Hi, we keep getting asked by schools and camera hobbyists for a bare quadcopter frame that takes their own gear. I'd like one with 380 mm between motors, corner to corner, at about 2,000 a year. It's a middle-priced product: cost matters, but not enough to sell something floppy. They'll fit 2212 motors (28 mm body, M3 holes on 16 x 19 or 19 x 25 mm, 12 N of thrust each), 10 inch propellers, 25 x 13 mm speed controllers, and boards on the usual 30.5 mm square of M3 holes, stacked up to 38 mm high. The battery is 112 x 34 x 31 mm and goes on with 25 mm straps. All that gear weighs 680 g, of which the battery is 230 g, and they want to carry another 1 kg underneath.

The frame itself should stay under 450 g. At full throttle no motor should lean more than about 1 degree. It has to survive a 3 g landing fully loaded, flat or on the ends of its feet, and stand on a 25 degree bank without tipping. Leave room below for a camera 110 mm tall and 110 mm wide. With the propellers off it should stand, built up, in a case 350 mm square and 270 mm high. It'll live outdoors on damp grass.

We're a small drone-kit workshop. Besides simple jigs, I can pay for two small dedicated tools, no more, and nobody here has time for gluing or hand finishing. Buyers build it themselves with hex keys and a small spanner. They'll crash it, so a broken arm must come off without taking the rest apart.

The designer's answer:

**What the frame must carry**

I allow 380 g for the frame. With 680 g of gear and 1 kg of payload it flies at 2.06 kg, or 20.2 N. Four motors give 48 N, 2.4 times that. A 3 g landing is 3 × 20.2 = 61 N, about 30 N per skid. The hardest case puts that 30 N at the end of a skid, where it bends and twists the leg. Battery and payload together pull 36 N on their mount at 3 g.

**1. Four separate flat arms between two plates**

A one-piece cross needs a blank 306 mm square. Four arms fit in strips of 162 × 32 mm, less than a quarter of that area, and a crash costs one arm instead of the whole cross. Round tube arms would be stiff, but each needs a body clamp and a motor mount. Those are two more shaped pieces, and the two tools are needed for the legs.

So four arms lie on the diagonals between octagonal plates 134 mm across and 2 mm thick. Each has four M3 screws in two rows, 19 mm apart along the arm and 22 mm across. Thrust loads the outer row with 12 × 135.5 / 19 = 86 N, or 43 N per screw, which is light for M3: a stainless one bears over 1,000 N.

**2. Arm thickness comes from motor tilt**

The arms are carbon-epoxy plate, E about 45 GPa. Taking the 20 mm waist as the width all the way from plate edge to motor, the slope is 12 × 111² / (2 × 45,000 × 208) = 0.0079 rad, or 0.45°. In 3 mm plate it would be 2.1°, which fails, and in 4 mm 0.9°, which leaves almost nothing for the give of the plates. I take 5 mm. Stress hardly matters: at the outer screw holes it is 12 × 116.5 / 102.5 = 14 MPa, and such plate breaks at some 300 MPa.

**3. Electronics in the middle, clear of the propellers**

Neighbouring motors are 268.7 mm apart, so 254 mm propellers pass with 14.7 mm between tips. The boards stand on the lower plate, inside an 80 mm window in the upper one. The arm roots are forked to follow the window's corners.

A 1.5 mm deck stands on eight 37 mm posts, which leaves 44 mm above the lower plate for the 38 mm stack. The arms' inner screws run up into these posts, so they do two jobs. The deck could lie at propeller height, so its corners are cut back to 59 mm from the centre, 4 mm clear of the discs.

**4. Battery and payload on a hung tray**

A battery on the deck would raise the weight and cover the boards. Instead a 76 × 72 mm tray hangs on four 55 mm posts. The post rows leave 40 mm clear for the 34 mm pack. The strap slots are 54 mm long, because 40 mm would take one 25 mm strap but not two side by side. With all 36 N at mid-span, the 42 mm of tray between the slots sees 36 × 64 / 4 / 15.75 = 36.6 MPa.

A payload strapped on through the battery's slots could work loose and fall on someone, so it gets four M3 holes of its own, 64 × 62 mm apart. They lie outside the post rows, where a screw of any length passes 9 mm clear of the pack and can't pierce it. The payload goes on with lock nuts, and with 3 mm spacers that keep it off the straps and the tray's screw heads. Neither is in the model yet; they must join the parts list or be asked for in the instructions. At 3 g each screw pulls 7.4 N, 8 mm outside a post: 7.4 × 8 / 2.9 = 20 MPa.

**5. Splayed tube legs**

Upright legs below the sockets, 48 mm from the centre, would tip at atan(48/189) = 14°, taking the centre of mass as high as the lower plate. Leaning them out 23° puts the skids 248 mm apart and gives 33°.

The legs are 16 × 14 mm carbon tube. A flat leg of 16 × 5 mm plate has 1.7 times the section area and an eighth of the stiffness in its weak direction. In the skid-end landing the leg bends with 4.1 N m at its cross hole. Over the 128 mm³ left there, that is 32 MPa. The skids are 10 × 8 mm tube: 30.5 × 104 / 58 = 55 MPa where they leave the tee.

**6. Two mouldings join the legs, and they hold differently**

These take the two tools, each making 4,000 pieces a year in PA6-GF30.

- **Socket, under the lower plate.** One M2.5 screw passes through socket and leg. It pins the leg even if the nylon relaxes, and draws the slit barrel onto the tube. Four brass inserts take the plate screws, because buyers will undo them. The worst insert is pulled with 3.8/0.030/2 + 2.3/0.026/2 = 108 N.
- **Tee, on the skid.** It is slit from the collar down to the skid, and three M2.5 screws close it on both tubes. It holds by friction alone, so a hard knock can turn the skid on its leg before something breaks. The halves hinge under the skid and close further at the leg, so the leg's seat is moulded 0.5 mm wider across the slit.

**How each piece is made**

- Arms, plates, deck and tray: routed from flat carbon plate of 5, 2 and 1.5 mm. One router makes every outline without dedicated tools. Their edges are left square, so wires that pass them need a protective sleeve, because carbon conducts.
- Legs and skids: sawn from rolled, ground tube and bevelled. The legs get one cross hole in a jig.
- Socket: moulded with two slides. The insert holes are drilled afterwards, straight and without draft.
- Tee: moulded with three slides, one for the leg's seat and slit and two for the skid's.
- Bought: knurled aluminium standoffs, screws, lock nuts, inserts, foam sleeves and soft end caps.

**Wiring**

Each arm has four 3 mm holes for the speed controller's ties. Leads enter through the 5 mm gap between the plates. A 21 mm hole in the deck passes cables from above.

**Order of assembly**

1. We set the inserts hot before packing. The buyer screws both sockets under the lower plate while all their screws are in reach.
2. Hang the tray posts, then lay on the arms and the upper plate.
3. Fit the outer arm screws and nuts, then the deck posts with their screws from below. Tighten to 0.35 N m, with threadlocker in posts and inserts.
4. Screw on the tray.
5. Push each skid through its tee, then push on sleeves and caps, which centre it. Fit the leg and the tee's screws, the middle one to 0.15 N m.
6. Push the legs into the sockets and fit the pinch screws, to 0.1 N m. Stand the frame up, set the skids parallel and tighten the ear screws to 0.1 N m. The torques of these small screws come on top of their lock nuts' own drag.
7. Screw on the deck.

For a broken arm, take out its four screws and slide it outwards. The outer two lie beyond the deck's edge, so the deck stays on.

**Check against the brief**

The turns for the small screws hold up release: they aren't found yet, and the tees' grip hangs on them. So do the other tests and the costing named below.

| Target | Verdict |
|---|---|
| 380 mm, 10 inch propellers | met; 14.7 mm between tips, 4 mm to the deck |
| Motors, speed controllers, boards, battery | met; motor slots span 15 to 25 mm, tie holes 28 mm apart along a 20 mm wide arm take the 25 × 13 mm speed controllers, 44 mm of stack height, 40 mm between tray posts, and room for two 25 mm straps side by side |
| Frame under 450 g | 380 g estimated; to be weighed |
| Motor lean 1° | 0.45° from the arm; the give of the plates is to be tested |
| 3 g landing with 1 kg | tubes and tray hold: 55 MPa at most, or 3 × 32 = 96 MPa at the edge of the leg's cross hole, against some 300 MPa for such carbon; lower plate, mouldings and inserts to be tested |
| 25° bank | met, 33° |
| Camera 110 × 110 mm | met; 130 mm under the payload's spacers, 126 mm between the legs at tray height |
| Case 350 × 350 × 270 mm | met if gear on the deck stands no more than 33 mm high; the bare frame is 306 × 306 × 238 mm |
| Two dedicated tools, no gluing or hand finishing | met; two moulds, besides two drilling jigs |
| Hex keys and a small spanner | met for access; missed for torque: they can't measure the 0.1 and 0.15 N m of the small screws, so the instructions must give turns of the key from first grip, to be found by test on the loosest and tightest tubes |
| Damp grass | met for the screws and nuts, all stainless at a little more cost, because blackened steel can rust; nylon pieces, and aluminium posts against carbon and stainless screws, to be tested |
| Arm change | met, four screws |
| Cost | not costed; the moulds, the routing and the bought pieces must be priced first |

**Weak spots, the tee's grip still open**

- The tee's grip depends on fit. I estimate that the worst pairing of tubes and seats turns at 1.8 N m, against 1.5 N m in the skid-end landing. This needs a test, also on damp tees that have been clamped for weeks, because losing a sixth of the grip uses up the margin. If they turn below 1.5 N m, the tee needs a cross screw through the leg, like the socket's.
- Nylon relaxes, so the ear screws must be checked after the first flights. They must not be overtightened, because the ears are small.
- A socket's outer screws lie under the upper plate, so changing a socket means lifting that plate.
- The payload's holes follow the tray's posts and no standard pattern, so buyers may have to drill their own bracket to suit.

design.py (build123d, millimetres) builds the pieces and their assembly, and ends with product, the parts list, where each made piece names the folder of its shop programs. Its other words: bodies: what moves as one, the first standing still; joins: how the copies of a body hold; joints: a tree, each at 0 in the pose drawn; order: each copy with the way it comes from, and how far; carries: the load of its use; yearly: how many are made in a year; spec: the ratings, loads, sizes and flows of such a product; tools: tool points with their payload.

FILE: design.py
"""Carbon fibre quadcopter frame, 380 mm between motors. X runs along the skids."""

from math import acos, cos, degrees, radians, sin, tan

from build123d import *


# Screws and holes
M3, M3_PITCH, M3_CLEAR, M3_CORE = 3, 0.5, 3.2, 2.5
M3_WIDE = 3.4  # over the inserts, which stray more than a routed hole
M25, M25_CLEAR, M25_RECESS = 2.5, 2.7, 5.2
BUTTON = {M3: (5.7, 1.65, 2), M25: (4.7, 1.4, 1.5)}  # ISO 7380 head: diameter, height, key
NUT = {M3: (5.5, 2.4, 4), M25: (5, 2, 2.75)}  # nylon-insert nut: across flats, height of the hexagon, height in all
NUT_PLAY = 0.15
INSERT_D, INSERT_L, INSERT_HOLE = 5, 4, 4.5  # brass heat-set inserts in the leg sockets: the knurl melts 0.25 into the hole's wall
INSERT_CORE, INSERT_BAND, INSERT_TEETH = 4, 1.1, 24  # the melt fills a groove between two knurled bands
INSERT_PILOT_D, INSERT_PILOT_L = 4.4, 0.6  # starts it square in the hole
SHORT_SCREW, HANGER_SCREW, LONG_SCREW, EAR_SCREW, TEE_SCREW, PINCH_SCREW = 6, 8, 14, 10, 16, 22  # lengths
DRAFT, LEAST_DRAFT = 1, 0.6  # degrees, on the moulded pieces

# Arm; R is measured from the frame's centre
WHEELBASE = 380
MOTOR_R = WHEELBASE / 2
PROP_D, PROP_GAP = 254, 4  # the largest propeller, 10 inch, and the room round its disc
ARM_ANGLES = (45, 135, 225, 315)
ARM_T = 5
ROOT_R, ROOT_W, ROOT_ROUND = 49, 31, 2  # the forked root
WAIST_R, WAIST_W = 140, 20
PAD_R, PAD_W, PAD_ROUND = 188, 32, 22
TIP_R, TIP_W, TIP_NOTCH = 211, 11, 1.6
SHAFT_HOLE = 6.5
MOTOR_PITCH = (15, 25)  # slots take the 16 x 19 and 19 x 25 M3 patterns of 22xx and 28xx motors
TIE_R, TIE_PITCH, TIE_HOLE = (124, 152), 10.5, 3
POST_R, BOLT_R, BOLT_PITCH = 54.5, 73.5, 22

# Centre plates
PLATE_W, PLATE_CUT, PLATE_T, PLATE_ROUND = 134, 22, 2, 2
PLATE_R = (PLATE_W - PLATE_CUT) * cos(radians(45))  # to a cut corner
WINDOW_W = 80
CORNER_SLOT_W, CORNER_SLOT_R = 4.4, 69.5
EDGE_X, EDGE_HOLE = 59, 5.5
EDGE_SLOT_Y, EDGE_SLOT_L, EDGE_SLOT_W = 15, 13, 3
BOARD_PITCH = 30.5  # standard M3 pattern of flight controllers and power boards
LEG_HOLE = 16  # in the lower plate, over each socket

# Deck and battery tray
DECK_W, DECK_T, DECK_HOLE = 104, 1.5, 21
DECK_CUT = DECK_W - (MOTOR_R - PROP_D / 2 - PROP_GAP) / cos(radians(45))  # corners set back 4 to clear the propellers at any height
DECK_SLOT_AT, DECK_SLOT_L, DECK_SLOT_W = (23.5, 41), 39, 9
DECK_DIAGONAL_R, DECK_DIAGONAL_L = 48, 16
TRAY_L, TRAY_W, TRAY_T, TRAY_ROUND = 76, 72, 1.5, 1.5
TRAY_PITCH = (64, 46)
PAYLOAD_PITCH = (64, 62)  # M3 holes outside the post rows, where no screw can pierce the battery
STRAP_Y, STRAP_L, STRAP_W = 23, 54, 4  # two 25 mm straps side by side

# Posts: stock M3 standoffs, waisted, with knurled ends
DECK_POST_L, TRAY_POST_L = 37, 55
POST_D, POST_WAIST, POST_END, POST_TAPER, POST_CHAMFER = 6, 4.8, 7.5, 1.2, 0.3
KNURLS, KNURL_DEPTH = 18, 0.2
POST_THREAD, POST_DRILLED, DRILL_POINT = 7, 9, 118

# Legs and skids: standard 16 x 14 and 10 x 8 carbon tube
LEG_D, SKID_D, TUBE_WALL = 16, 10, 1
LEG_ANGLE, LEG_Y, LEG_L = 23, 48, 176
SKID_L = 270
LEAD_IN, TUBE_CHAMFER = 0.5, 0.3  # on the seats and the tubes' ends
TUBE_PLAY = 0.1  # of the tubes in their seats, until the screws are tightened

# Leg socket; depths run along the leg from the lower plate
FLANGE_L, FLANGE_W, FLANGE_T, FLANGE_CUT = 39, 38, 4.5, 3.5
FLANGE_Y, FLANGE_PITCH = 47, (30, 26)
FLANGE_ROUND = 2  # under the inner edge
BARREL_L, BARREL_W, BARREL_FLAT = 27, 20, 10.5
BARREL_NECK, BARREL_PAD_X, BARREL_PAD_W = 9.3, 12, 9
RIB_T, RIB_TOP, RIB_FOOT, RIB_DROP = 2, 17, 15.5, 12
ROOT_FILLET = 0.8  # between barrel and flange
SOCKET_STOP, SOCKET_WAY = 6, LEG_D - 2 * TUBE_WALL
PINCH_DEPTH = 21.5  # one screw through both pads and the leg pins it, and presses the slit barrel on it
PINCH_SEAT = 9.2  # its head and nut lie sunk in the pads, so that its tip passes the nut's nylon ring
SLIT_W, SLIT_L = 1.8, 19  # on the inner side

# Tee; heights run along the leg from the skid's axis
TEE_L, TEE_D, TEE_H, TEE_NECK_D, TEE_BELLY_D = 44, 13.6, 28.5, 19.5, 14.6
BEAD_X, BEAD_W, BEAD_H = 18.5, 2.4, 0.5
TEE_FLARE, TEE_ROUND = 14, 0.6
COLLAR_D, COLLAR_H, COLLAR_ARCH, COLLAR_ROUND = 21, 5, 16, 0.5
EAR_X, EAR_H, EAR_D, EAR_W, EAR_BLEND = 12.5, 24.2, 8, 10, 3
EAR_HEAD_SEAT, EAR_NUT_SEAT = 3.8, 3  # from the middle of the slit
TEE_SCREW_H, TEE_SEAT = 8, 6
EJECTOR_D, EJECTOR_DEPTH, EJECTOR_X, EJECTOR_H = 4.6, 0.1, 11.5, 17
TEE_SLIT, TEE_STOP = 1.4, 12  # slit from the collar down to the skid, so that three screws close it on both tubes
# The halves hinge under the skid. They grip the skid first, then the leg; the ears' tips meet only once the loosest leg is tight, and prop the ears.
TEE_OPEN = 0.5  # the leg's seat is moulded so much wider across the slit
POCKET_D, POCKET_FLOOR, POCKET_RIB = 13.6, 6.5, 8  # coring under the leg

# Sleeve and cap: stock parts for 10 mm tube
SLEEVE_D, SLEEVE_L, SLEEVE_ROUND = 21, 104, 0.8
GROOVES, GROOVE_PITCH, GROOVE_W, GROOVE_DEPTH = 5, 17.5, 3, 2
CAP_D, CAP_L, CAP_DOME, CAP_WALL = 12, 14, 4, 1.2
SLEEVE_BORE, CAP_BORE = SKID_D - 1, SKID_D - 0.4  # stretched over the skid

# Heights above the floor
LEG_SPAN = TEE_STOP + LEG_L + SOCKET_STOP
SKID_Y, SKID_Z = LEG_Y + LEG_SPAN * sin(radians(LEG_ANGLE)), SLEEVE_D / 2
LOWER_Z = SKID_Z + LEG_SPAN * cos(radians(LEG_ANGLE))
ARM_Z = LOWER_Z + PLATE_T
UPPER_Z = ARM_Z + ARM_T
POST_Z = UPPER_Z + PLATE_T
DECK_Z = POST_Z + DECK_POST_L
TRAY_Z = LOWER_Z - TRAY_POST_L - TRAY_T

ON_BASE = (Align.CENTER, Align.CENTER, Align.MIN)
UNDER_TOP = (Align.CENTER, Align.CENTER, Align.MAX)
SLOPE = tan(radians(DRAFT))
ALONG_LEG = Plane.XY.rotated((-LEG_ANGLE, 0, 0))  # in a socket: z up the leg, y inward


def pair(r, pitch):
    """Two places across an arm."""
    return [(r, -pitch / 2), (r, pitch / 2)]


def on_arms(r):
    """A pair of screws on each of the four arms."""
    return [tuple(Vector(p).rotate(Axis.Z, a))[:2] for a in ARM_ANGLES for p in pair(r, BOLT_PITCH)]


def grid(pitch_x, pitch_y, y=0):
    return [(i * pitch_x / 2, y + j * pitch_y / 2) for i in (-1, 1) for j in (-1, 1)]


def both_sides(half):
    """An outline from its half on +x, which starts and ends on the middle line."""
    return half + [(-x, y) for x, y in half[-2:0:-1]]


POSTS, BOLTS, TRAY_POSTS = on_arms(POST_R), on_arms(BOLT_R), grid(*TRAY_PITCH)
SOCKET_SCREWS = grid(*FLANGE_PITCH, -FLANGE_Y) + grid(*FLANGE_PITCH, FLANGE_Y)
INSERTS = grid(*FLANGE_PITCH, LEG_Y - FLANGE_Y)
EARS = [(-EAR_X, EAR_H), (EAR_X, EAR_H)]
LEG_CROSS_HOLE = LEG_L + SOCKET_STOP - PINCH_DEPTH
GROOVE_AT = [SLEEVE_L / 2 + (k - (GROOVES - 1) / 2) * GROOVE_PITCH for k in range(GROOVES)]


def octagon(width, cut):
    """A square with its corners cut off."""
    with BuildSketch(mode=Mode.PRIVATE) as outline:
        Rectangle(width, width)
        chamfer(outline.vertices(), cut)
        fillet(outline.vertices(), PLATE_ROUND)
    return outline.sketch


def make_arm():
    # The flank is one hollow arc from the waist into the pad's round, then a straight tangent to the tip.
    pad = Vector(PAD_R, PAD_W / 2 - PAD_ROUND)
    waist, tip = Vector(WAIST_R, WAIST_W / 2), Vector(TIP_R, TIP_W / 2)
    run, drop = PAD_R - WAIST_R, waist.Y - pad.Y
    hollow = (run**2 + drop**2 - PAD_ROUND**2) / (2 * (PAD_ROUND - drop))
    neck = pad + (waist + Vector(0, hollow) - pad).normalized() * PAD_ROUND
    cheek = pad + (tip - pad).normalized().rotate(Axis.Z, degrees(acos(PAD_ROUND / (tip - pad).length))) * PAD_ROUND
    fork = WINDOW_W * cos(radians(45))  # follows the window's corner
    with BuildPart() as arm:
        with BuildSketch() as plan:
            with BuildLine():
                Polyline((ROOT_R, fork - ROOT_R), (ROOT_R, ROOT_W / 2), (PLATE_R, ROOT_W / 2))
                TangentArc(waist, (PLATE_R, ROOT_W / 2), tangent=(-1, 0))
                TangentArc(waist, neck, tangent=(1, 0))
                RadiusArc(neck, cheek, PAD_ROUND)
                Line(cheek, tip)
                mirror(about=Plane.XZ)
                ThreePointArc(tip, (TIP_R - TIP_NOTCH, 0), (TIP_R, -TIP_W / 2))
                Polyline((ROOT_R, fork - ROOT_R), (fork, 0), (ROOT_R, ROOT_R - fork))
            make_face()
            fillet(plan.vertices().filter_by_position(Axis.X, ROOT_R - 1, fork + 1), ROOT_ROUND)
            with Locations((MOTOR_R, 0)):
                Circle(SHAFT_HOLE / 2, mode=Mode.SUBTRACT)
                with PolarLocations(sum(MOTOR_PITCH) / 4, 4, start_angle=45):
                    SlotCenterToCenter((MOTOR_PITCH[1] - MOTOR_PITCH[0]) / 2, M3_CLEAR, mode=Mode.SUBTRACT)
            with Locations(*pair(POST_R, BOLT_PITCH), *pair(BOLT_R, BOLT_PITCH)):
                Circle(M3_CLEAR / 2, mode=Mode.SUBTRACT)
            with Locations(*[p for r in TIE_R for p in pair(r, TIE_PITCH)]):
                Circle(TIE_HOLE / 2, mode=Mode.SUBTRACT)
        extrude(amount=ARM_T)
    return arm.part


def make_lower_plate():
    with BuildPart() as plate:
        with BuildSketch():
            add(octagon(PLATE_W, PLATE_CUT))
            with Locations(*POSTS, *BOLTS, *TRAY_POSTS, *grid(BOARD_PITCH, BOARD_PITCH)):
                Circle(M3_CLEAR / 2, mode=Mode.SUBTRACT)
            with Locations(*SOCKET_SCREWS):
                Circle(M3_WIDE / 2, mode=Mode.SUBTRACT)
            with Locations((0, -FLANGE_Y), (0, FLANGE_Y)):
                Circle(LEG_HOLE / 2, mode=Mode.SUBTRACT)
        extrude(amount=PLATE_T)
    return plate.part


def make_upper_plate():
    with BuildPart() as plate:
        with BuildSketch():
            add(octagon(PLATE_W, PLATE_CUT))
            Rectangle(WINDOW_W, WINDOW_W, mode=Mode.SUBTRACT)
            for angle in ARM_ANGLES[:2]:
                SlotOverall(2 * CORNER_SLOT_R, CORNER_SLOT_W, rotation=angle, mode=Mode.SUBTRACT)
            with Locations(*POSTS, *BOLTS):
                Circle(M3_CLEAR / 2, mode=Mode.SUBTRACT)
            with Locations((-EDGE_X, 0), (EDGE_X, 0)):
                Circle(EDGE_HOLE / 2, mode=Mode.SUBTRACT)
            with GridLocations(2 * EDGE_X, 2 * EDGE_SLOT_Y, 2, 2):
                SlotOverall(EDGE_SLOT_L, EDGE_SLOT_W, rotation=90, mode=Mode.SUBTRACT)
        extrude(amount=PLATE_T)
    return plate.part


def make_deck():
    with BuildPart() as deck:
        with BuildSketch():
            add(octagon(DECK_W, DECK_CUT))
            Circle(DECK_HOLE / 2, mode=Mode.SUBTRACT)
            for r in DECK_SLOT_AT:
                with PolarLocations(r, 4):
                    SlotOverall(DECK_SLOT_L, DECK_SLOT_W, rotation=90, mode=Mode.SUBTRACT)
            with PolarLocations(DECK_DIAGONAL_R, 4, start_angle=45):
                SlotOverall(DECK_DIAGONAL_L, CORNER_SLOT_W, mode=Mode.SUBTRACT)
            with Locations(*POSTS):
                Circle(M3_CLEAR / 2, mode=Mode.SUBTRACT)
        extrude(amount=DECK_T)
    return deck.part


def make_battery_tray():
    with BuildPart() as tray:
        with BuildSketch():
            RectangleRounded(TRAY_L, TRAY_W, TRAY_ROUND)
            with Locations((0, -STRAP_Y), (0, STRAP_Y)):
                SlotOverall(STRAP_L, STRAP_W, mode=Mode.SUBTRACT)
            with Locations(*TRAY_POSTS, *grid(*PAYLOAD_PITCH)):
                Circle(M3_CLEAR / 2, mode=Mode.SUBTRACT)
        extrude(amount=TRAY_T)
    return tray.part


def post(length):
    """A waisted standoff, knurled and tapped M3 at both ends."""
    point = M3_CORE / 2 / tan(radians(DRILL_POINT / 2))
    end = [(0, POST_DRILLED + point), (M3_CORE / 2, POST_DRILLED), (M3_CORE / 2, POST_THREAD), (M3 / 2, POST_THREAD),
           (M3 / 2, POST_CHAMFER), (M3 / 2 + POST_CHAMFER, 0), (POST_D / 2 - POST_CHAMFER, 0), (POST_D / 2, POST_CHAMFER),
           (POST_D / 2, POST_END), (POST_WAIST / 2, POST_END + POST_TAPER)]
    with BuildPart() as spacer:
        with BuildSketch(Plane.XZ):
            Polygon(*end, *[(r, length - z) for r, z in reversed(end)], align=None)
        revolve(axis=Axis.Z)
        with BuildSketch():
            with PolarLocations(POST_D / 2, KNURLS):
                RegularPolygon(KNURL_DEPTH, 4)
        extrude(amount=length, mode=Mode.SUBTRACT)
    return spacer.part


def make_deck_post():
    return post(DECK_POST_L)


def make_tray_post():
    return post(TRAY_POST_L)


def tube(d, length):
    with BuildPart(mode=Mode.PRIVATE) as cut:
        with BuildSketch():
            Circle(d / 2)
            Circle(d / 2 - TUBE_WALL, mode=Mode.SUBTRACT)
        extrude(amount=length)
        chamfer(cut.edges().filter_by(GeomType.CIRCLE).group_by(SortBy.RADIUS)[-1], TUBE_CHAMFER)
    return cut.part


def make_leg_tube():
    with BuildPart() as leg:
        add(tube(LEG_D, LEG_L))
        with BuildSketch(Plane.YZ):
            with Locations((0, LEG_CROSS_HOLE)):
                Circle(M25_CLEAR / 2)
        extrude(amount=LEG_D, both=True, mode=Mode.SUBTRACT)
    return leg.part


def make_skid_tube():
    return tube(SKID_D, SKID_L)


def socket_room():
    """The seat for the 16 mm leg, its shoulder, the way through and the slit."""
    seat = (LEG_D + TUBE_PLAY) / 2
    with BuildPart(mode=Mode.PRIVATE) as room:
        with BuildSketch(Plane(origin=(0, 0, 0), x_dir=(1, 0, 0), z_dir=-ALONG_LEG.y_dir)):
            Polygon((0, -BARREL_L), (seat + LEAD_IN, -BARREL_L), (seat, LEAD_IN - BARREL_L), (seat, -SOCKET_STOP),
                    (SOCKET_WAY / 2, -SOCKET_STOP), (SOCKET_WAY / 2 - 2 * SOCKET_STOP * SLOPE, SOCKET_STOP), (0, SOCKET_STOP), align=None)
        revolve(axis=Axis((0, 0, 0), ALONG_LEG.z_dir))
        with BuildSketch(Plane(origin=(0, 0, 0), x_dir=(1, 0, 0), z_dir=-ALONG_LEG.y_dir)):
            with Locations((0, -BARREL_L)):
                Trapezoid(SLIT_W, SLIT_L, 90 - DRAFT, align=(Align.CENTER, Align.MIN))
        extrude(amount=-LEG_D)
    return room.part


def socket_moulding():
    """Origin where the leg's axis meets the lower plate; the leg leans to -y. Drafted from the middle plane to both sides."""
    across = Plane(origin=(0, 0, 0), x_dir=ALONG_LEG.y_dir, z_dir=(1, 0, 0))  # x inward, y up the leg
    pinch = (0, -PINCH_DEPTH)
    barrel = [(0, BARREL_W / 2 + BARREL_FLAT / 2 * SLOPE), (BARREL_FLAT / 2, BARREL_W / 2),
              (BARREL_NECK, BARREL_PAD_W / 2 + (BARREL_PAD_X - BARREL_NECK) * SLOPE), (BARREL_PAD_X, BARREL_PAD_W / 2)]
    with BuildPart(mode=Mode.PRIVATE) as socket:
        with BuildSketch(Plane.YZ) as end:
            with Locations((LEG_Y - FLANGE_Y, 0)):
                Rectangle(FLANGE_W, 2 * FLANGE_T)
            fillet(end.vertices().group_by(Axis.X)[-1], FLANGE_ROUND)
        extrude(amount=FLANGE_L / 2, both=True, taper=DRAFT)
        with BuildSketch():
            with Locations(*grid(FLANGE_L, FLANGE_W, LEG_Y - FLANGE_Y)):
                RegularPolygon(FLANGE_CUT, 4)
        extrude(amount=FLANGE_T, both=True, mode=Mode.SUBTRACT)
        with BuildSketch(ALONG_LEG.offset(-BARREL_L)):
            Polygon(*both_sides([(x, -y) for x, y in barrel] + barrel[::-1]), align=None)
        extrude(amount=BARREL_L + FLANGE_T)
        split(bisect_by=Plane.XY, keep=Keep.BOTTOM)
        under = socket.edges().filter_by_position(Axis.Z, -FLANGE_T, -FLANGE_T * 3 / 4)
        fillet([e for e in under if 0.1 < abs(e.center().X) < BARREL_PAD_X + 1 and abs(e.center().Y) < BARREL_W * 3 / 4], ROOT_FILLET)
        with BuildSketch(Plane.YZ):
            Polygon((-RIB_TOP, -FLANGE_T / 2), (-RIB_TOP, -FLANGE_T), (-RIB_FOOT, -RIB_DROP), (-BARREL_W / 2, -RIB_DROP),
                    (-BARREL_W / 2, -FLANGE_T / 2), align=None)
        extrude(amount=RIB_T / 2, both=True)
        add(socket_room(), mode=Mode.SUBTRACT)
        with BuildSketch(across):
            with Locations(pinch):
                Circle(M25_CLEAR / 2)
        extrude(amount=BARREL_PAD_X, both=True, mode=Mode.SUBTRACT)
        with BuildSketch(across.offset(-PINCH_SEAT)):
            with Locations(pinch):
                Circle(M25_RECESS / 2)
        extrude(amount=PINCH_SEAT - BARREL_PAD_X, taper=-DRAFT, mode=Mode.SUBTRACT)
        with BuildSketch(across.offset(PINCH_SEAT)):
            with Locations(pinch):
                RegularPolygon((NUT[M25][0] + NUT_PLAY) / 2, 6, major_radius=False, rotation=30)
        extrude(amount=BARREL_PAD_X - PINCH_SEAT, taper=-DRAFT, mode=Mode.SUBTRACT)
    return socket.part


def make_leg_socket():
    with BuildPart() as socket:
        add(socket_moulding())
        with Locations(*INSERTS):
            Cylinder(INSERT_HOLE / 2, FLANGE_T, align=UNDER_TOP, mode=Mode.SUBTRACT)
    return socket.part


def tee_skid_room():
    """The seat for the 10 mm skid, with a lead-in at each end."""
    seat = (SKID_D + TUBE_PLAY) / 2
    with BuildPart(mode=Mode.PRIVATE) as room:
        with BuildSketch():
            Polygon(*both_sides([(0, 0), (TEE_L / 2, 0), (TEE_L / 2, seat + LEAD_IN), (TEE_L / 2 - LEAD_IN, seat), (0, seat)]), align=None)
        revolve(axis=Axis.X)
    return room.part


def tee_leg_room():
    """The seat for the 16 mm leg, which is round once the tee is drawn shut; the coring under it, and the slit down to the skid."""
    seat = LEG_D + TUBE_PLAY
    with BuildPart(mode=Mode.PRIVATE) as room:
        with BuildSketch(Plane.XZ.offset(-TEE_STOP)):
            Circle(POCKET_D / 2)
            Rectangle(POCKET_RIB, LEG_D, mode=Mode.SUBTRACT)
        extrude(amount=TEE_STOP - POCKET_FLOOR, taper=DRAFT)
        with BuildSketch(Plane.XZ.offset(-TEE_STOP)):
            SlotOverall(seat + TEE_OPEN, seat, rotation=90)
        extrude(amount=TEE_STOP - TEE_H)
        with BuildSketch(Plane.XZ.offset(-TEE_H)):
            SlotOverall(seat + TEE_OPEN + LEAD_IN, seat + LEAD_IN, rotation=90)
        with BuildSketch(Plane.XZ.offset(LEAD_IN - TEE_H)):
            SlotOverall(seat + TEE_OPEN, seat, rotation=90)
        loft()
        with BuildSketch(Plane(origin=(0, 0, 0), x_dir=(0, 0, 1), z_dir=(-1, 0, 0))):
            Trapezoid(TEE_SLIT, TEE_H, 90 + LEAST_DRAFT, align=(Align.CENTER, Align.MIN))
        extrude(amount=TEE_L / 2, both=True)
    return room.part


def tee_collar():
    """The collar sweeps down and out into both ears, with no corner at their roots."""
    with BuildPart(mode=Mode.PRIVATE) as collar:
        with BuildSketch():
            with Locations((0, EAR_H)):
                SlotCenterToCenter(2 * EAR_X, EAR_D)
        extrude(amount=COLLAR_D, both=True, taper=LEAST_DRAFT)
        with BuildSketch():
            with Locations((0, TEE_H - COLLAR_H - COLLAR_ARCH)):
                Circle(COLLAR_ARCH)
        extrude(amount=COLLAR_D, both=True, mode=Mode.SUBTRACT)
        with BuildSketch(Plane.XZ) as plan:
            Circle(COLLAR_D / 2)
            Rectangle(4 * EAR_X, EAR_W)
            fillet(plan.vertices().filter_by_position(Axis.X, -EAR_X, EAR_X), EAR_BLEND)
        extrude(amount=-TEE_H, mode=Mode.INTERSECT)
        rims = [e for e in collar.edges() if min(abs(v.Z) for v in e.vertices()) > EAR_W / 2 - 0.01 and abs((e % 0.4).Y) < 0.99]
        fillet(rims, COLLAR_ROUND)
    return collar.part


def ejector_marks():
    """Three shallow rounds on the nuts' side, one in the neck and two in the barrel."""
    with BuildPart(mode=Mode.PRIVATE) as marks:
        with BuildSketch():
            with Locations((0, EJECTOR_H), (-EJECTOR_X, 0), (EJECTOR_X, 0)):
                Circle(EJECTOR_D / 2)
        extrude(amount=-TEE_NECK_D)
        Cylinder(TEE_D / 2 - EJECTOR_DEPTH, TEE_L, rotation=(0, 90, 0), mode=Mode.SUBTRACT)
        with Locations((0, EJECTOR_H)):
            Cylinder(TEE_NECK_D / 2 - EJECTOR_DEPTH, 2 * EJECTOR_D, rotation=(90, 0, 0), mode=Mode.SUBTRACT)
    return marks.part


def make_tee():
    """x along the skid, y up the leg; screw heads on +z, nuts on -z. Drawn as moulded, with its slit open."""
    belly = Vector(0, TEE_BELLY_D / 2).rotate(Axis.Z, TEE_FLARE)
    top = Vector(TEE_H + 1, belly.Y + (TEE_H + 1 - belly.X) * tan(radians(TEE_FLARE)))
    bead = (BEAD_W**2 / 4 + BEAD_H**2) / (2 * BEAD_H)
    with BuildPart() as tee:
        with BuildSketch() as neck:
            Polygon((0, -TEE_D), (TEE_NECK_D / 2, -TEE_D), (TEE_NECK_D / 2, TEE_H), (0, TEE_H), align=None)
            fillet(neck.vertices().group_by(Axis.X)[-1], TEE_ROUND)
        revolve(axis=Axis.Y)
        with BuildSketch(Plane.YZ):  # the neck narrows to a belly under the skid
            with BuildLine():
                ThreePointArc(belly, (-TEE_BELLY_D / 2, 0), (belly.X, -belly.Y))
                Polyline(belly, top, (top.X, -top.Y), (belly.X, -belly.Y))
            make_face()
        extrude(amount=TEE_L, both=True, mode=Mode.INTERSECT)
        with BuildSketch() as barrel:
            Rectangle(TEE_L, TEE_D / 2, align=(Align.CENTER, Align.MIN))
            fillet(barrel.vertices().group_by(Axis.Y)[-1], TEE_ROUND)
            with Locations(*[(x, TEE_D / 2 + BEAD_H - bead) for x in (-BEAD_X, BEAD_X)]):
                Circle(bead)
        revolve(axis=Axis.X)
        fillet(tee.edges(Select.NEW).filter_by_position(Axis.X, -TEE_NECK_D / 2 - 1, TEE_NECK_D / 2 + 1).filter_by(GeomType.BSPLINE), TEE_ROUND)
        add(tee_collar())
        add([tee_skid_room(), tee_leg_room(), ejector_marks()], mode=Mode.SUBTRACT)
        with Locations(*EARS, (0, TEE_SCREW_H)):
            Cylinder(M25_CLEAR / 2, 2 * TEE_NECK_D, mode=Mode.SUBTRACT)
        for head_seat, nut_seat, places, turn in ((EAR_HEAD_SEAT, EAR_NUT_SEAT, EARS, 30), (TEE_SEAT, TEE_SEAT, [(0, TEE_SCREW_H)], 0)):
            with BuildSketch(Plane.XY.offset(head_seat)):
                with Locations(*places):
                    Circle(M25_RECESS / 2)
            extrude(amount=TEE_SEAT, taper=-DRAFT, mode=Mode.SUBTRACT)
            with BuildSketch(Plane.XY.offset(-nut_seat)):
                with Locations(*places):
                    RegularPolygon((NUT[M25][0] + NUT_PLAY) / 2, 6, major_radius=False, rotation=turn)
            extrude(amount=-TEE_SEAT, taper=-DRAFT, mode=Mode.SUBTRACT)
    return tee.part


def make_sleeve():
    with BuildPart() as sleeve:
        with BuildSketch(Plane.XZ) as wall:
            with Locations((SLEEVE_BORE / 2, 0)):
                Rectangle((SLEEVE_D - SLEEVE_BORE) / 2, SLEEVE_L, align=Align.MIN)
            with Locations(*[(SLEEVE_D / 2, z) for z in GROOVE_AT]):
                Rectangle(2 * GROOVE_DEPTH, GROOVE_W, mode=Mode.SUBTRACT)
            fillet(wall.vertices().group_by(Axis.X)[-1], SLEEVE_ROUND)
        revolve(axis=Axis.Z)
    return sleeve.part


def dome(d, length, height):
    """A drafted round with a domed end, standing on z = 0."""
    with BuildPart(mode=Mode.PRIVATE) as plug:
        with BuildSketch(Plane.XZ) as half:
            shoulder = (d / 2 - (length - height) * tan(radians(LEAST_DRAFT)), length - height)
            with BuildLine():
                Polyline((0, length), (0, 0), (d / 2, 0), shoulder)
                TangentArc((0, length), shoulder, tangent=(1, 0))
            make_face()
            fillet(half.vertices().sort_by_distance(shoulder)[0], height / 2)
        revolve(axis=Axis.Z)
    return plug.part


def cap_room():
    return dome(CAP_BORE, CAP_L - CAP_WALL, CAP_DOME - CAP_WALL)


def make_end_cap():
    with BuildPart() as cap:
        add(dome(CAP_D, CAP_L, CAP_DOME))
        add(cap_room(), mode=Mode.SUBTRACT)
        chamfer(cap.edges().group_by(Axis.Z)[0].sort_by(SortBy.RADIUS)[0], LEAD_IN)
    return cap.part


def button_screw(d, length):
    head_d, head_h, key = BUTTON[d]
    with BuildPart() as screw:
        with BuildSketch(Plane.XZ):
            with BuildLine():
                Polyline((0.22 * head_d, head_h), (0, head_h), (0, -length), (0.38 * d, -length), (d / 2, 0.12 * d - length),
                         (d / 2, 0), (head_d / 2, 0), (head_d / 2, 0.15 * head_h))
                RadiusArc((0.22 * head_d, head_h), (head_d / 2, 0.15 * head_h), head_d / 2)
            make_face()
        revolve(axis=Axis.Z)
        with BuildSketch(Plane.XY.offset(head_h)):
            RegularPolygon(key / 2, 6, major_radius=False)
        extrude(amount=-0.65 * head_h, mode=Mode.SUBTRACT)
    return screw.part


def nylon_nut(d):
    flats, height, overall = NUT[d]
    with BuildPart() as body:
        with BuildSketch():
            RegularPolygon(flats / 2, 6, major_radius=False)
        extrude(amount=height)
        Cylinder(0.47 * flats, overall, align=ON_BASE)
        fillet(body.edges().group_by(Axis.Z)[-1], 0.1 * flats)
        Cylinder(d / 2, overall, align=ON_BASE, mode=Mode.SUBTRACT)
    return body.part


def make_insert():
    with BuildPart() as insert:
        Cylinder(INSERT_CORE / 2, INSERT_L, align=UNDER_TOP)
        with BuildSketch(Plane.XY, Plane.XY.offset(INSERT_PILOT_L + INSERT_BAND - INSERT_L)):
            for turn in range(INSERT_TEETH // 4):  # 90 degree teeth
                RegularPolygon(INSERT_D / 2, 4, rotation=turn * 360 / INSERT_TEETH)
        extrude(amount=-INSERT_BAND)
        with Locations((0, 0, -INSERT_L)):
            Cylinder(INSERT_PILOT_D / 2, INSERT_PILOT_L, align=ON_BASE)
        Cylinder(M3 / 2, INSERT_L, align=UNDER_TOP, mode=Mode.SUBTRACT)
    return insert.part


# Places. Both tees have their screw heads toward -y.
FLIP = Rot(180, 0, 0)
SOCKETS = [Rot(0, 0, a) * Pos(0, -LEG_Y, LOWER_Z) for a in (0, 180)]
PINCHES = [s * Rot(-LEG_ANGLE, 0, 0) * Pos(0, 0, -PINCH_DEPTH) for s in SOCKETS]
FEET = [Pos(0, side * SKID_Y, SKID_Z) * Rot(side * LEG_ANGLE, 0, 0) for side in (-1, 1)]  # z up the leg
TEES = [foot * Rot(90, 0, 0) for foot in FEET]
TEE_BACKS = [tee * Rot(0, 180, 0) for tee in TEES]
SKID_ENDS = [Pos(0, side * SKID_Y, SKID_Z) * Rot(0, turn, 0) for side in (-1, 1) for turn in (-90, 90)]  # z along the skid

if __name__ == "__main__":
    arm, deck_post, tray_post = make_arm(), make_deck_post(), make_tray_post()
    socket, leg, skid = make_leg_socket(), make_leg_tube(), make_skid_tube()
    tee, sleeve, cap = make_tee(), make_sleeve(), make_end_cap()
    short_screw, hanger_screw, long_screw = (button_screw(M3, length) for length in (SHORT_SCREW, HANGER_SCREW, LONG_SCREW))
    ear_screw, tee_screw, pinch_screw = (button_screw(M25, length) for length in (EAR_SCREW, TEE_SCREW, PINCH_SCREW))
    lock_nut, small_nut, insert = nylon_nut(M3), nylon_nut(M25), make_insert()
    assembly = Compound(children=[
        Pos(0, 0, LOWER_Z) * make_lower_plate(),  # Lower plate-1
        Pos(0, 0, UPPER_Z) * make_upper_plate(),  # Upper plate-1
        Pos(0, 0, DECK_Z) * make_deck(),  # Deck-1
        Pos(0, 0, TRAY_Z) * make_battery_tray(),  # Battery tray-1
        *[Pos(0, 0, ARM_Z) * Rot(0, 0, a) * arm for a in ARM_ANGLES],  # Arm
        *[Pos(x, y, POST_Z) * deck_post for x, y in POSTS],  # Deck post
        *[Pos(x, y, TRAY_Z + TRAY_T) * tray_post for x, y in TRAY_POSTS],  # Tray post
        *[place * socket for place in SOCKETS],  # Leg socket
        *[foot * Pos(0, 0, TEE_STOP) * leg for foot in FEET],  # Leg tube
        *[place * tee for place in TEES],  # Tee
        *[end * Pos(0, 0, -SKID_L / 2) * skid for end in SKID_ENDS[1::2]],  # Skid tube
        *[end * Pos(0, 0, TEE_L / 2) * sleeve for end in SKID_ENDS],  # Sleeve
        *[end * Pos(0, 0, TEE_L / 2 + SLEEVE_L) * cap for end in SKID_ENDS],  # End cap
        *[Pos(x, y, POST_Z) * long_screw for x, y in BOLTS],  # Arm screw
        *[Pos(x, y, LOWER_Z) * FLIP * lock_nut for x, y in BOLTS],  # Arm nut
        *[Pos(x, y, LOWER_Z) * FLIP * long_screw for x, y in POSTS],  # Post screw
        *[Pos(x, y, DECK_Z + DECK_T) * short_screw for x, y in POSTS],  # Deck screw
        *[Pos(x, y, ARM_Z) * hanger_screw for x, y in TRAY_POSTS],  # Hanger screw
        *[Pos(x, y, TRAY_Z) * FLIP * short_screw for x, y in TRAY_POSTS],  # Tray screw
        *[place * Pos(x, y) * insert for place in SOCKETS for x, y in INSERTS],  # Insert
        *[place * Pos(x, y, PLATE_T) * short_screw for place in SOCKETS for x, y in INSERTS],  # Socket screw
        *[place * Rot(0, -90, 0) * Pos(0, 0, PINCH_SEAT) * pinch_screw for place in PINCHES],  # Pinch screw
        *[place * Rot(0, 90, 0) * Pos(0, 0, PINCH_SEAT) * small_nut for place in PINCHES],  # Pinch nut
        *[place * Pos(x, y, EAR_HEAD_SEAT) * ear_screw for place in TEES for x, y in EARS],  # Ear screw
        *[place * Pos(x, y, EAR_NUT_SEAT) * Rot(0, 0, 30) * small_nut for place in TEE_BACKS for x, y in EARS],  # Ear nut
        *[place * Pos(0, TEE_SCREW_H, TEE_SEAT) * tee_screw for place in TEES],  # Tee screw
        *[place * Pos(0, TEE_SCREW_H, TEE_SEAT) * small_nut for place in TEE_BACKS],  # Tee nut
    ])


def copies(piece, last, first=1):
    return [f"{piece}-{k}" for k in range(first, last + 1)]


def way(place, direction=(0, 0, 1)):
    """A direction of a placed piece, in the frame."""
    return [round(v, 4) for v in (place * Pos(direction)).position - place.position]


def m3_thread(start, end):
    return {"male": False, "d": M3, "pitch": M3_PITCH, "from": [0, 0, start], "to": [0, 0, end]}


def standoff(length):
    return {"bought": f"knurled aluminium standoff M3 x {length}, female-female, outside {POST_D}", "material": ALUMINIUM, "finish": "black anodised",
            "threads": [m3_thread(0, POST_THREAD), m3_thread(length, length - POST_THREAD)]}


def socket_steps(k):
    return [{"put": [f"Leg socket-{k}"]},
            {"put": copies("Insert", 4 * k, 4 * k - 3), "from": UP, "travel": 10}]


def pinch_steps(k):
    return [{"put": [f"Pinch nut-{k}"], "from": way(PINCHES[k - 1], (1, 0, 0)), "travel": 20},
            {"put": [f"Pinch screw-{k}"], "from": way(PINCHES[k - 1], (-1, 0, 0)), "travel": 35}]


def leg_steps(k):
    front, back, ends = way(TEES[k - 1]), way(TEE_BACKS[k - 1]), (2 * k - 1, 2 * k)
    return [{"put": [f"Tee-{k}"]},
            {"put": [f"Skid tube-{k}"], "from": [1, 0, 0], "travel": SKID_L},
            *[{"put": [f"Sleeve-{n}"], "from": way(SKID_ENDS[n - 1]), "travel": SKID_L / 2} for n in ends],
            *[{"put": [f"End cap-{n}"], "from": way(SKID_ENDS[n - 1]), "travel": 20} for n in ends],
            {"put": [f"Leg tube-{k}"], "from": way(FEET[k - 1]), "travel": 30},
            {"put": [*copies("Ear nut", 2 * k, 2 * k - 1), f"Tee nut-{k}"], "from": back, "travel": 15},
            {"put": [*copies("Ear screw", 2 * k, 2 * k - 1), f"Tee screw-{k}"], "from": front, "travel": 25}]


UP, DOWN = [0, 0, 1], [0, 0, -1]
# Plates and arms: T300 3K plain-weave carbon and epoxy, hot-pressed, 0/90 and +-45 plies in turn, 0 along the arm; E about 45 GPa.
# Tubes: rolled from the same prepreg over lengthwise plies, and ground to +-0.05 outside.
CARBON = "phenolic laminate"
NYLON, ALUMINIUM = "PA6-GF30", "aluminium 6061-T6"
FOAM = "foam"
SOFT = "TPE"
CARBON_LOOK, BLACK, BRIGHT = "#303032 plastic", "#232325 plastic", "stainless steel"
FRAME_KG = 0.38
PAYLOAD_KG, BATTERY_KG, MOTORS_KG, GEAR_KG = 1, 0.23, 0.23, 0.22  # gear: propellers, speed controllers, boards, receiver and wires
FLYING_KG = FRAME_KG + MOTORS_KG + GEAR_KG + BATTERY_KG + PAYLOAD_KG
THRUST_N, LANDING_G = 12, 3  # a 2212 motor of 980 rpm/V on four cells, 14.8 V: the four lift 2.4 times the flying weight
LANDING_N = round(9.81 * LANDING_G * FLYING_KG)
MOTORS = [[*tuple(Vector(MOTOR_R, 0).rotate(Axis.Z, a))[:2], UPPER_Z] for a in ARM_ANGLES]

# The frame is sold bare and has no axis that moves: the buyer fits four 2212 motors with 10 inch propellers, the boards and the battery.
product = {
    "name": "Carbon fibre quadcopter frame, 380 mm",
    "yearly": 2000,
    "pieces": {
        "Arm": {"folder": "arm", "material": CARBON, "finish": CARBON_LOOK},
        "Lower plate": {"folder": "lower_plate", "material": CARBON, "finish": CARBON_LOOK},
        "Upper plate": {"folder": "upper_plate", "material": CARBON, "finish": CARBON_LOOK},
        "Deck": {"folder": "deck", "material": CARBON, "finish": CARBON_LOOK},
        "Battery tray": {"folder": "battery_tray", "material": CARBON, "finish": CARBON_LOOK},
        "Deck post": standoff(DECK_POST_L),
        "Tray post": standoff(TRAY_POST_L),
        "Leg socket": {"folder": "leg_socket", "material": NYLON, "finish": BLACK},
        "Leg tube": {"folder": "leg_tube", "material": CARBON, "finish": CARBON_LOOK},
        "Tee": {"folder": "tee", "material": NYLON, "finish": BLACK},
        "Skid tube": {"folder": "skid_tube", "material": CARBON, "finish": CARBON_LOOK},
        "Sleeve": {"bought": f"grooved EVA foam skid sleeve for {SKID_D} mm tube, {SLEEVE_D} x {SLEEVE_L}", "material": FOAM, "finish": "black foam"},
        "End cap": {"bought": f"dipped vinyl end cap for {SKID_D} mm tube, {CAP_L} long", "material": SOFT, "finish": "black plastic"},
        "Arm screw": {"bought": f"ISO7380 M3x{LONG_SCREW}", "finish": BRIGHT},
        "Arm nut": {"bought": "ISO10511 M3", "finish": BRIGHT},
        "Post screw": {"bought": f"ISO7380 M3x{LONG_SCREW}", "finish": BRIGHT},
        "Deck screw": {"bought": f"ISO7380 M3x{SHORT_SCREW}", "finish": BRIGHT},
        "Hanger screw": {"bought": f"ISO7380 M3x{HANGER_SCREW}", "finish": BRIGHT},
        "Tray screw": {"bought": f"ISO7380 M3x{SHORT_SCREW}", "finish": BRIGHT},
        "Insert": {"bought": f"heat-set insert M3 x {INSERT_L}, knurl {INSERT_D}, for a {INSERT_HOLE} hole", "material": "brass C360", "finish": "brass",
                   "threads": [m3_thread(0, -INSERT_L)]},
        "Socket screw": {"bought": f"ISO7380 M3x{SHORT_SCREW}", "finish": BRIGHT},
        "Pinch screw": {"bought": f"ISO7380 M2.5x{PINCH_SCREW}", "finish": BRIGHT},
        "Pinch nut": {"bought": "ISO10511 M2.5", "finish": BRIGHT},
        "Ear screw": {"bought": f"ISO7380 M2.5x{EAR_SCREW}", "finish": BRIGHT},
        "Ear nut": {"bought": "ISO10511 M2.5", "finish": BRIGHT},
        "Tee screw": {"bought": f"ISO7380 M2.5x{TEE_SCREW}", "finish": BRIGHT},
        "Tee nut": {"bought": "ISO10511 M2.5", "finish": BRIGHT},
    },
    "bodies": {"frame": ["Lower plate-1"]},
    "joins": [
        *[[f"Insert-{n + 1}", f"Leg socket-{n // 4 + 1}", "press"] for n in range(8)],  # pressed in hot
        *[[f"Leg tube-{k}", f"Leg socket-{k}", "clamp"] for k in (1, 2)],
        *[[f"{rod} tube-{k}", f"Tee-{k}", "clamp"] for k in (1, 2) for rod in ("Leg", "Skid")],
        *[[f"{soft}-{n + 1}", f"Skid tube-{n // 2 + 1}", "press"] for n in range(4) for soft in ("Sleeve", "End cap")],  # stretched on
    ],
    "joints": [],
    # Screws through carbon are drawn to 0.35 N m, with threadlocker in posts and inserts. Over the lock nuts' own drag,
    # the tee screws take 0.15 N m, the ear and pinch screws 0.1. Both caps bottom on the skid's ends and both sleeves on the tee,
    # which centres the skid before it is clamped. The ear screws are tightened last, with the frame standing and the skids parallel.
    # A leg comes out after its pinch screw, an arm after its four screws; a socket's outer screws lie under the upper plate.
    "order": [
        {"put": ["Lower plate-1"]},
        *[step for k in (1, 2) for step in ({"group": f"socket {k}", "steps": socket_steps(k)}, {"put": [f"@socket {k}"], "from": DOWN, "travel": 20})],
        {"put": copies("Socket screw", 8), "from": UP, "travel": 15},
        {"put": copies("Tray post", 4), "from": DOWN, "travel": 40},
        {"put": copies("Hanger screw", 4), "from": UP, "travel": 15},
        {"put": copies("Arm", 4), "from": UP, "travel": 15},
        {"put": ["Upper plate-1"], "from": UP, "travel": 15},
        {"put": copies("Arm screw", 8), "from": UP, "travel": 20},
        {"put": copies("Arm nut", 8), "from": DOWN, "travel": 15},
        {"put": copies("Deck post", 8), "from": UP, "travel": 15},
        {"put": copies("Post screw", 8), "from": DOWN, "travel": 25},
        {"put": ["Battery tray-1"], "from": DOWN, "travel": 15},
        {"put": copies("Tray screw", 4), "from": DOWN, "travel": 15},
        *[step for k in (1, 2) for step in ({"group": f"leg {k}", "steps": leg_steps(k)}, {"put": [f"@leg {k}"], "from": way(FEET[k - 1], DOWN), "travel": 70})],
        *pinch_steps(1), *pinch_steps(2),
        {"put": ["Deck-1"], "from": UP, "travel": 15},
        {"put": copies("Deck screw", 8), "from": UP, "travel": 15},
    ],
    "tools": [{"on": "Battery tray-1", "at": [0, 0, TRAY_Z], "payload_kg": PAYLOAD_KG}],
    "carries": [{"on": ["Battery tray-1"], "newtons": round(9.81 * (PAYLOAD_KG + BATTERY_KG))}],
    "spec": {
        "grams": round(1000 * FRAME_KG),
        "loads": [  # full thrust on each pad, and a hard landing with the payload, level and on the skids' ends
            *[{"on": name, "newtons": THRUST_N, "way": UP, "at": at} for name, at in zip(copies("Arm", 4), MOTORS)],
            {"on": "Lower plate-1", "newtons": LANDING_N, "way": DOWN},
            *[{"on": f"Skid tube-{k}", "newtons": LANDING_N / 2, "way": UP, "at": [TEE_L / 2 + SLEEVE_L, side * SKID_Y, SKID_Z]} for k, side in ((1, -1), (2, 1))],
            {"on": "Battery tray-1", "newtons": round(9.81 * LANDING_G * (PAYLOAD_KG + BATTERY_KG)), "way": DOWN},
        ],
        "mates": [["Lower plate-1", f"holes {BOARD_PITCH}"]],
    },
}
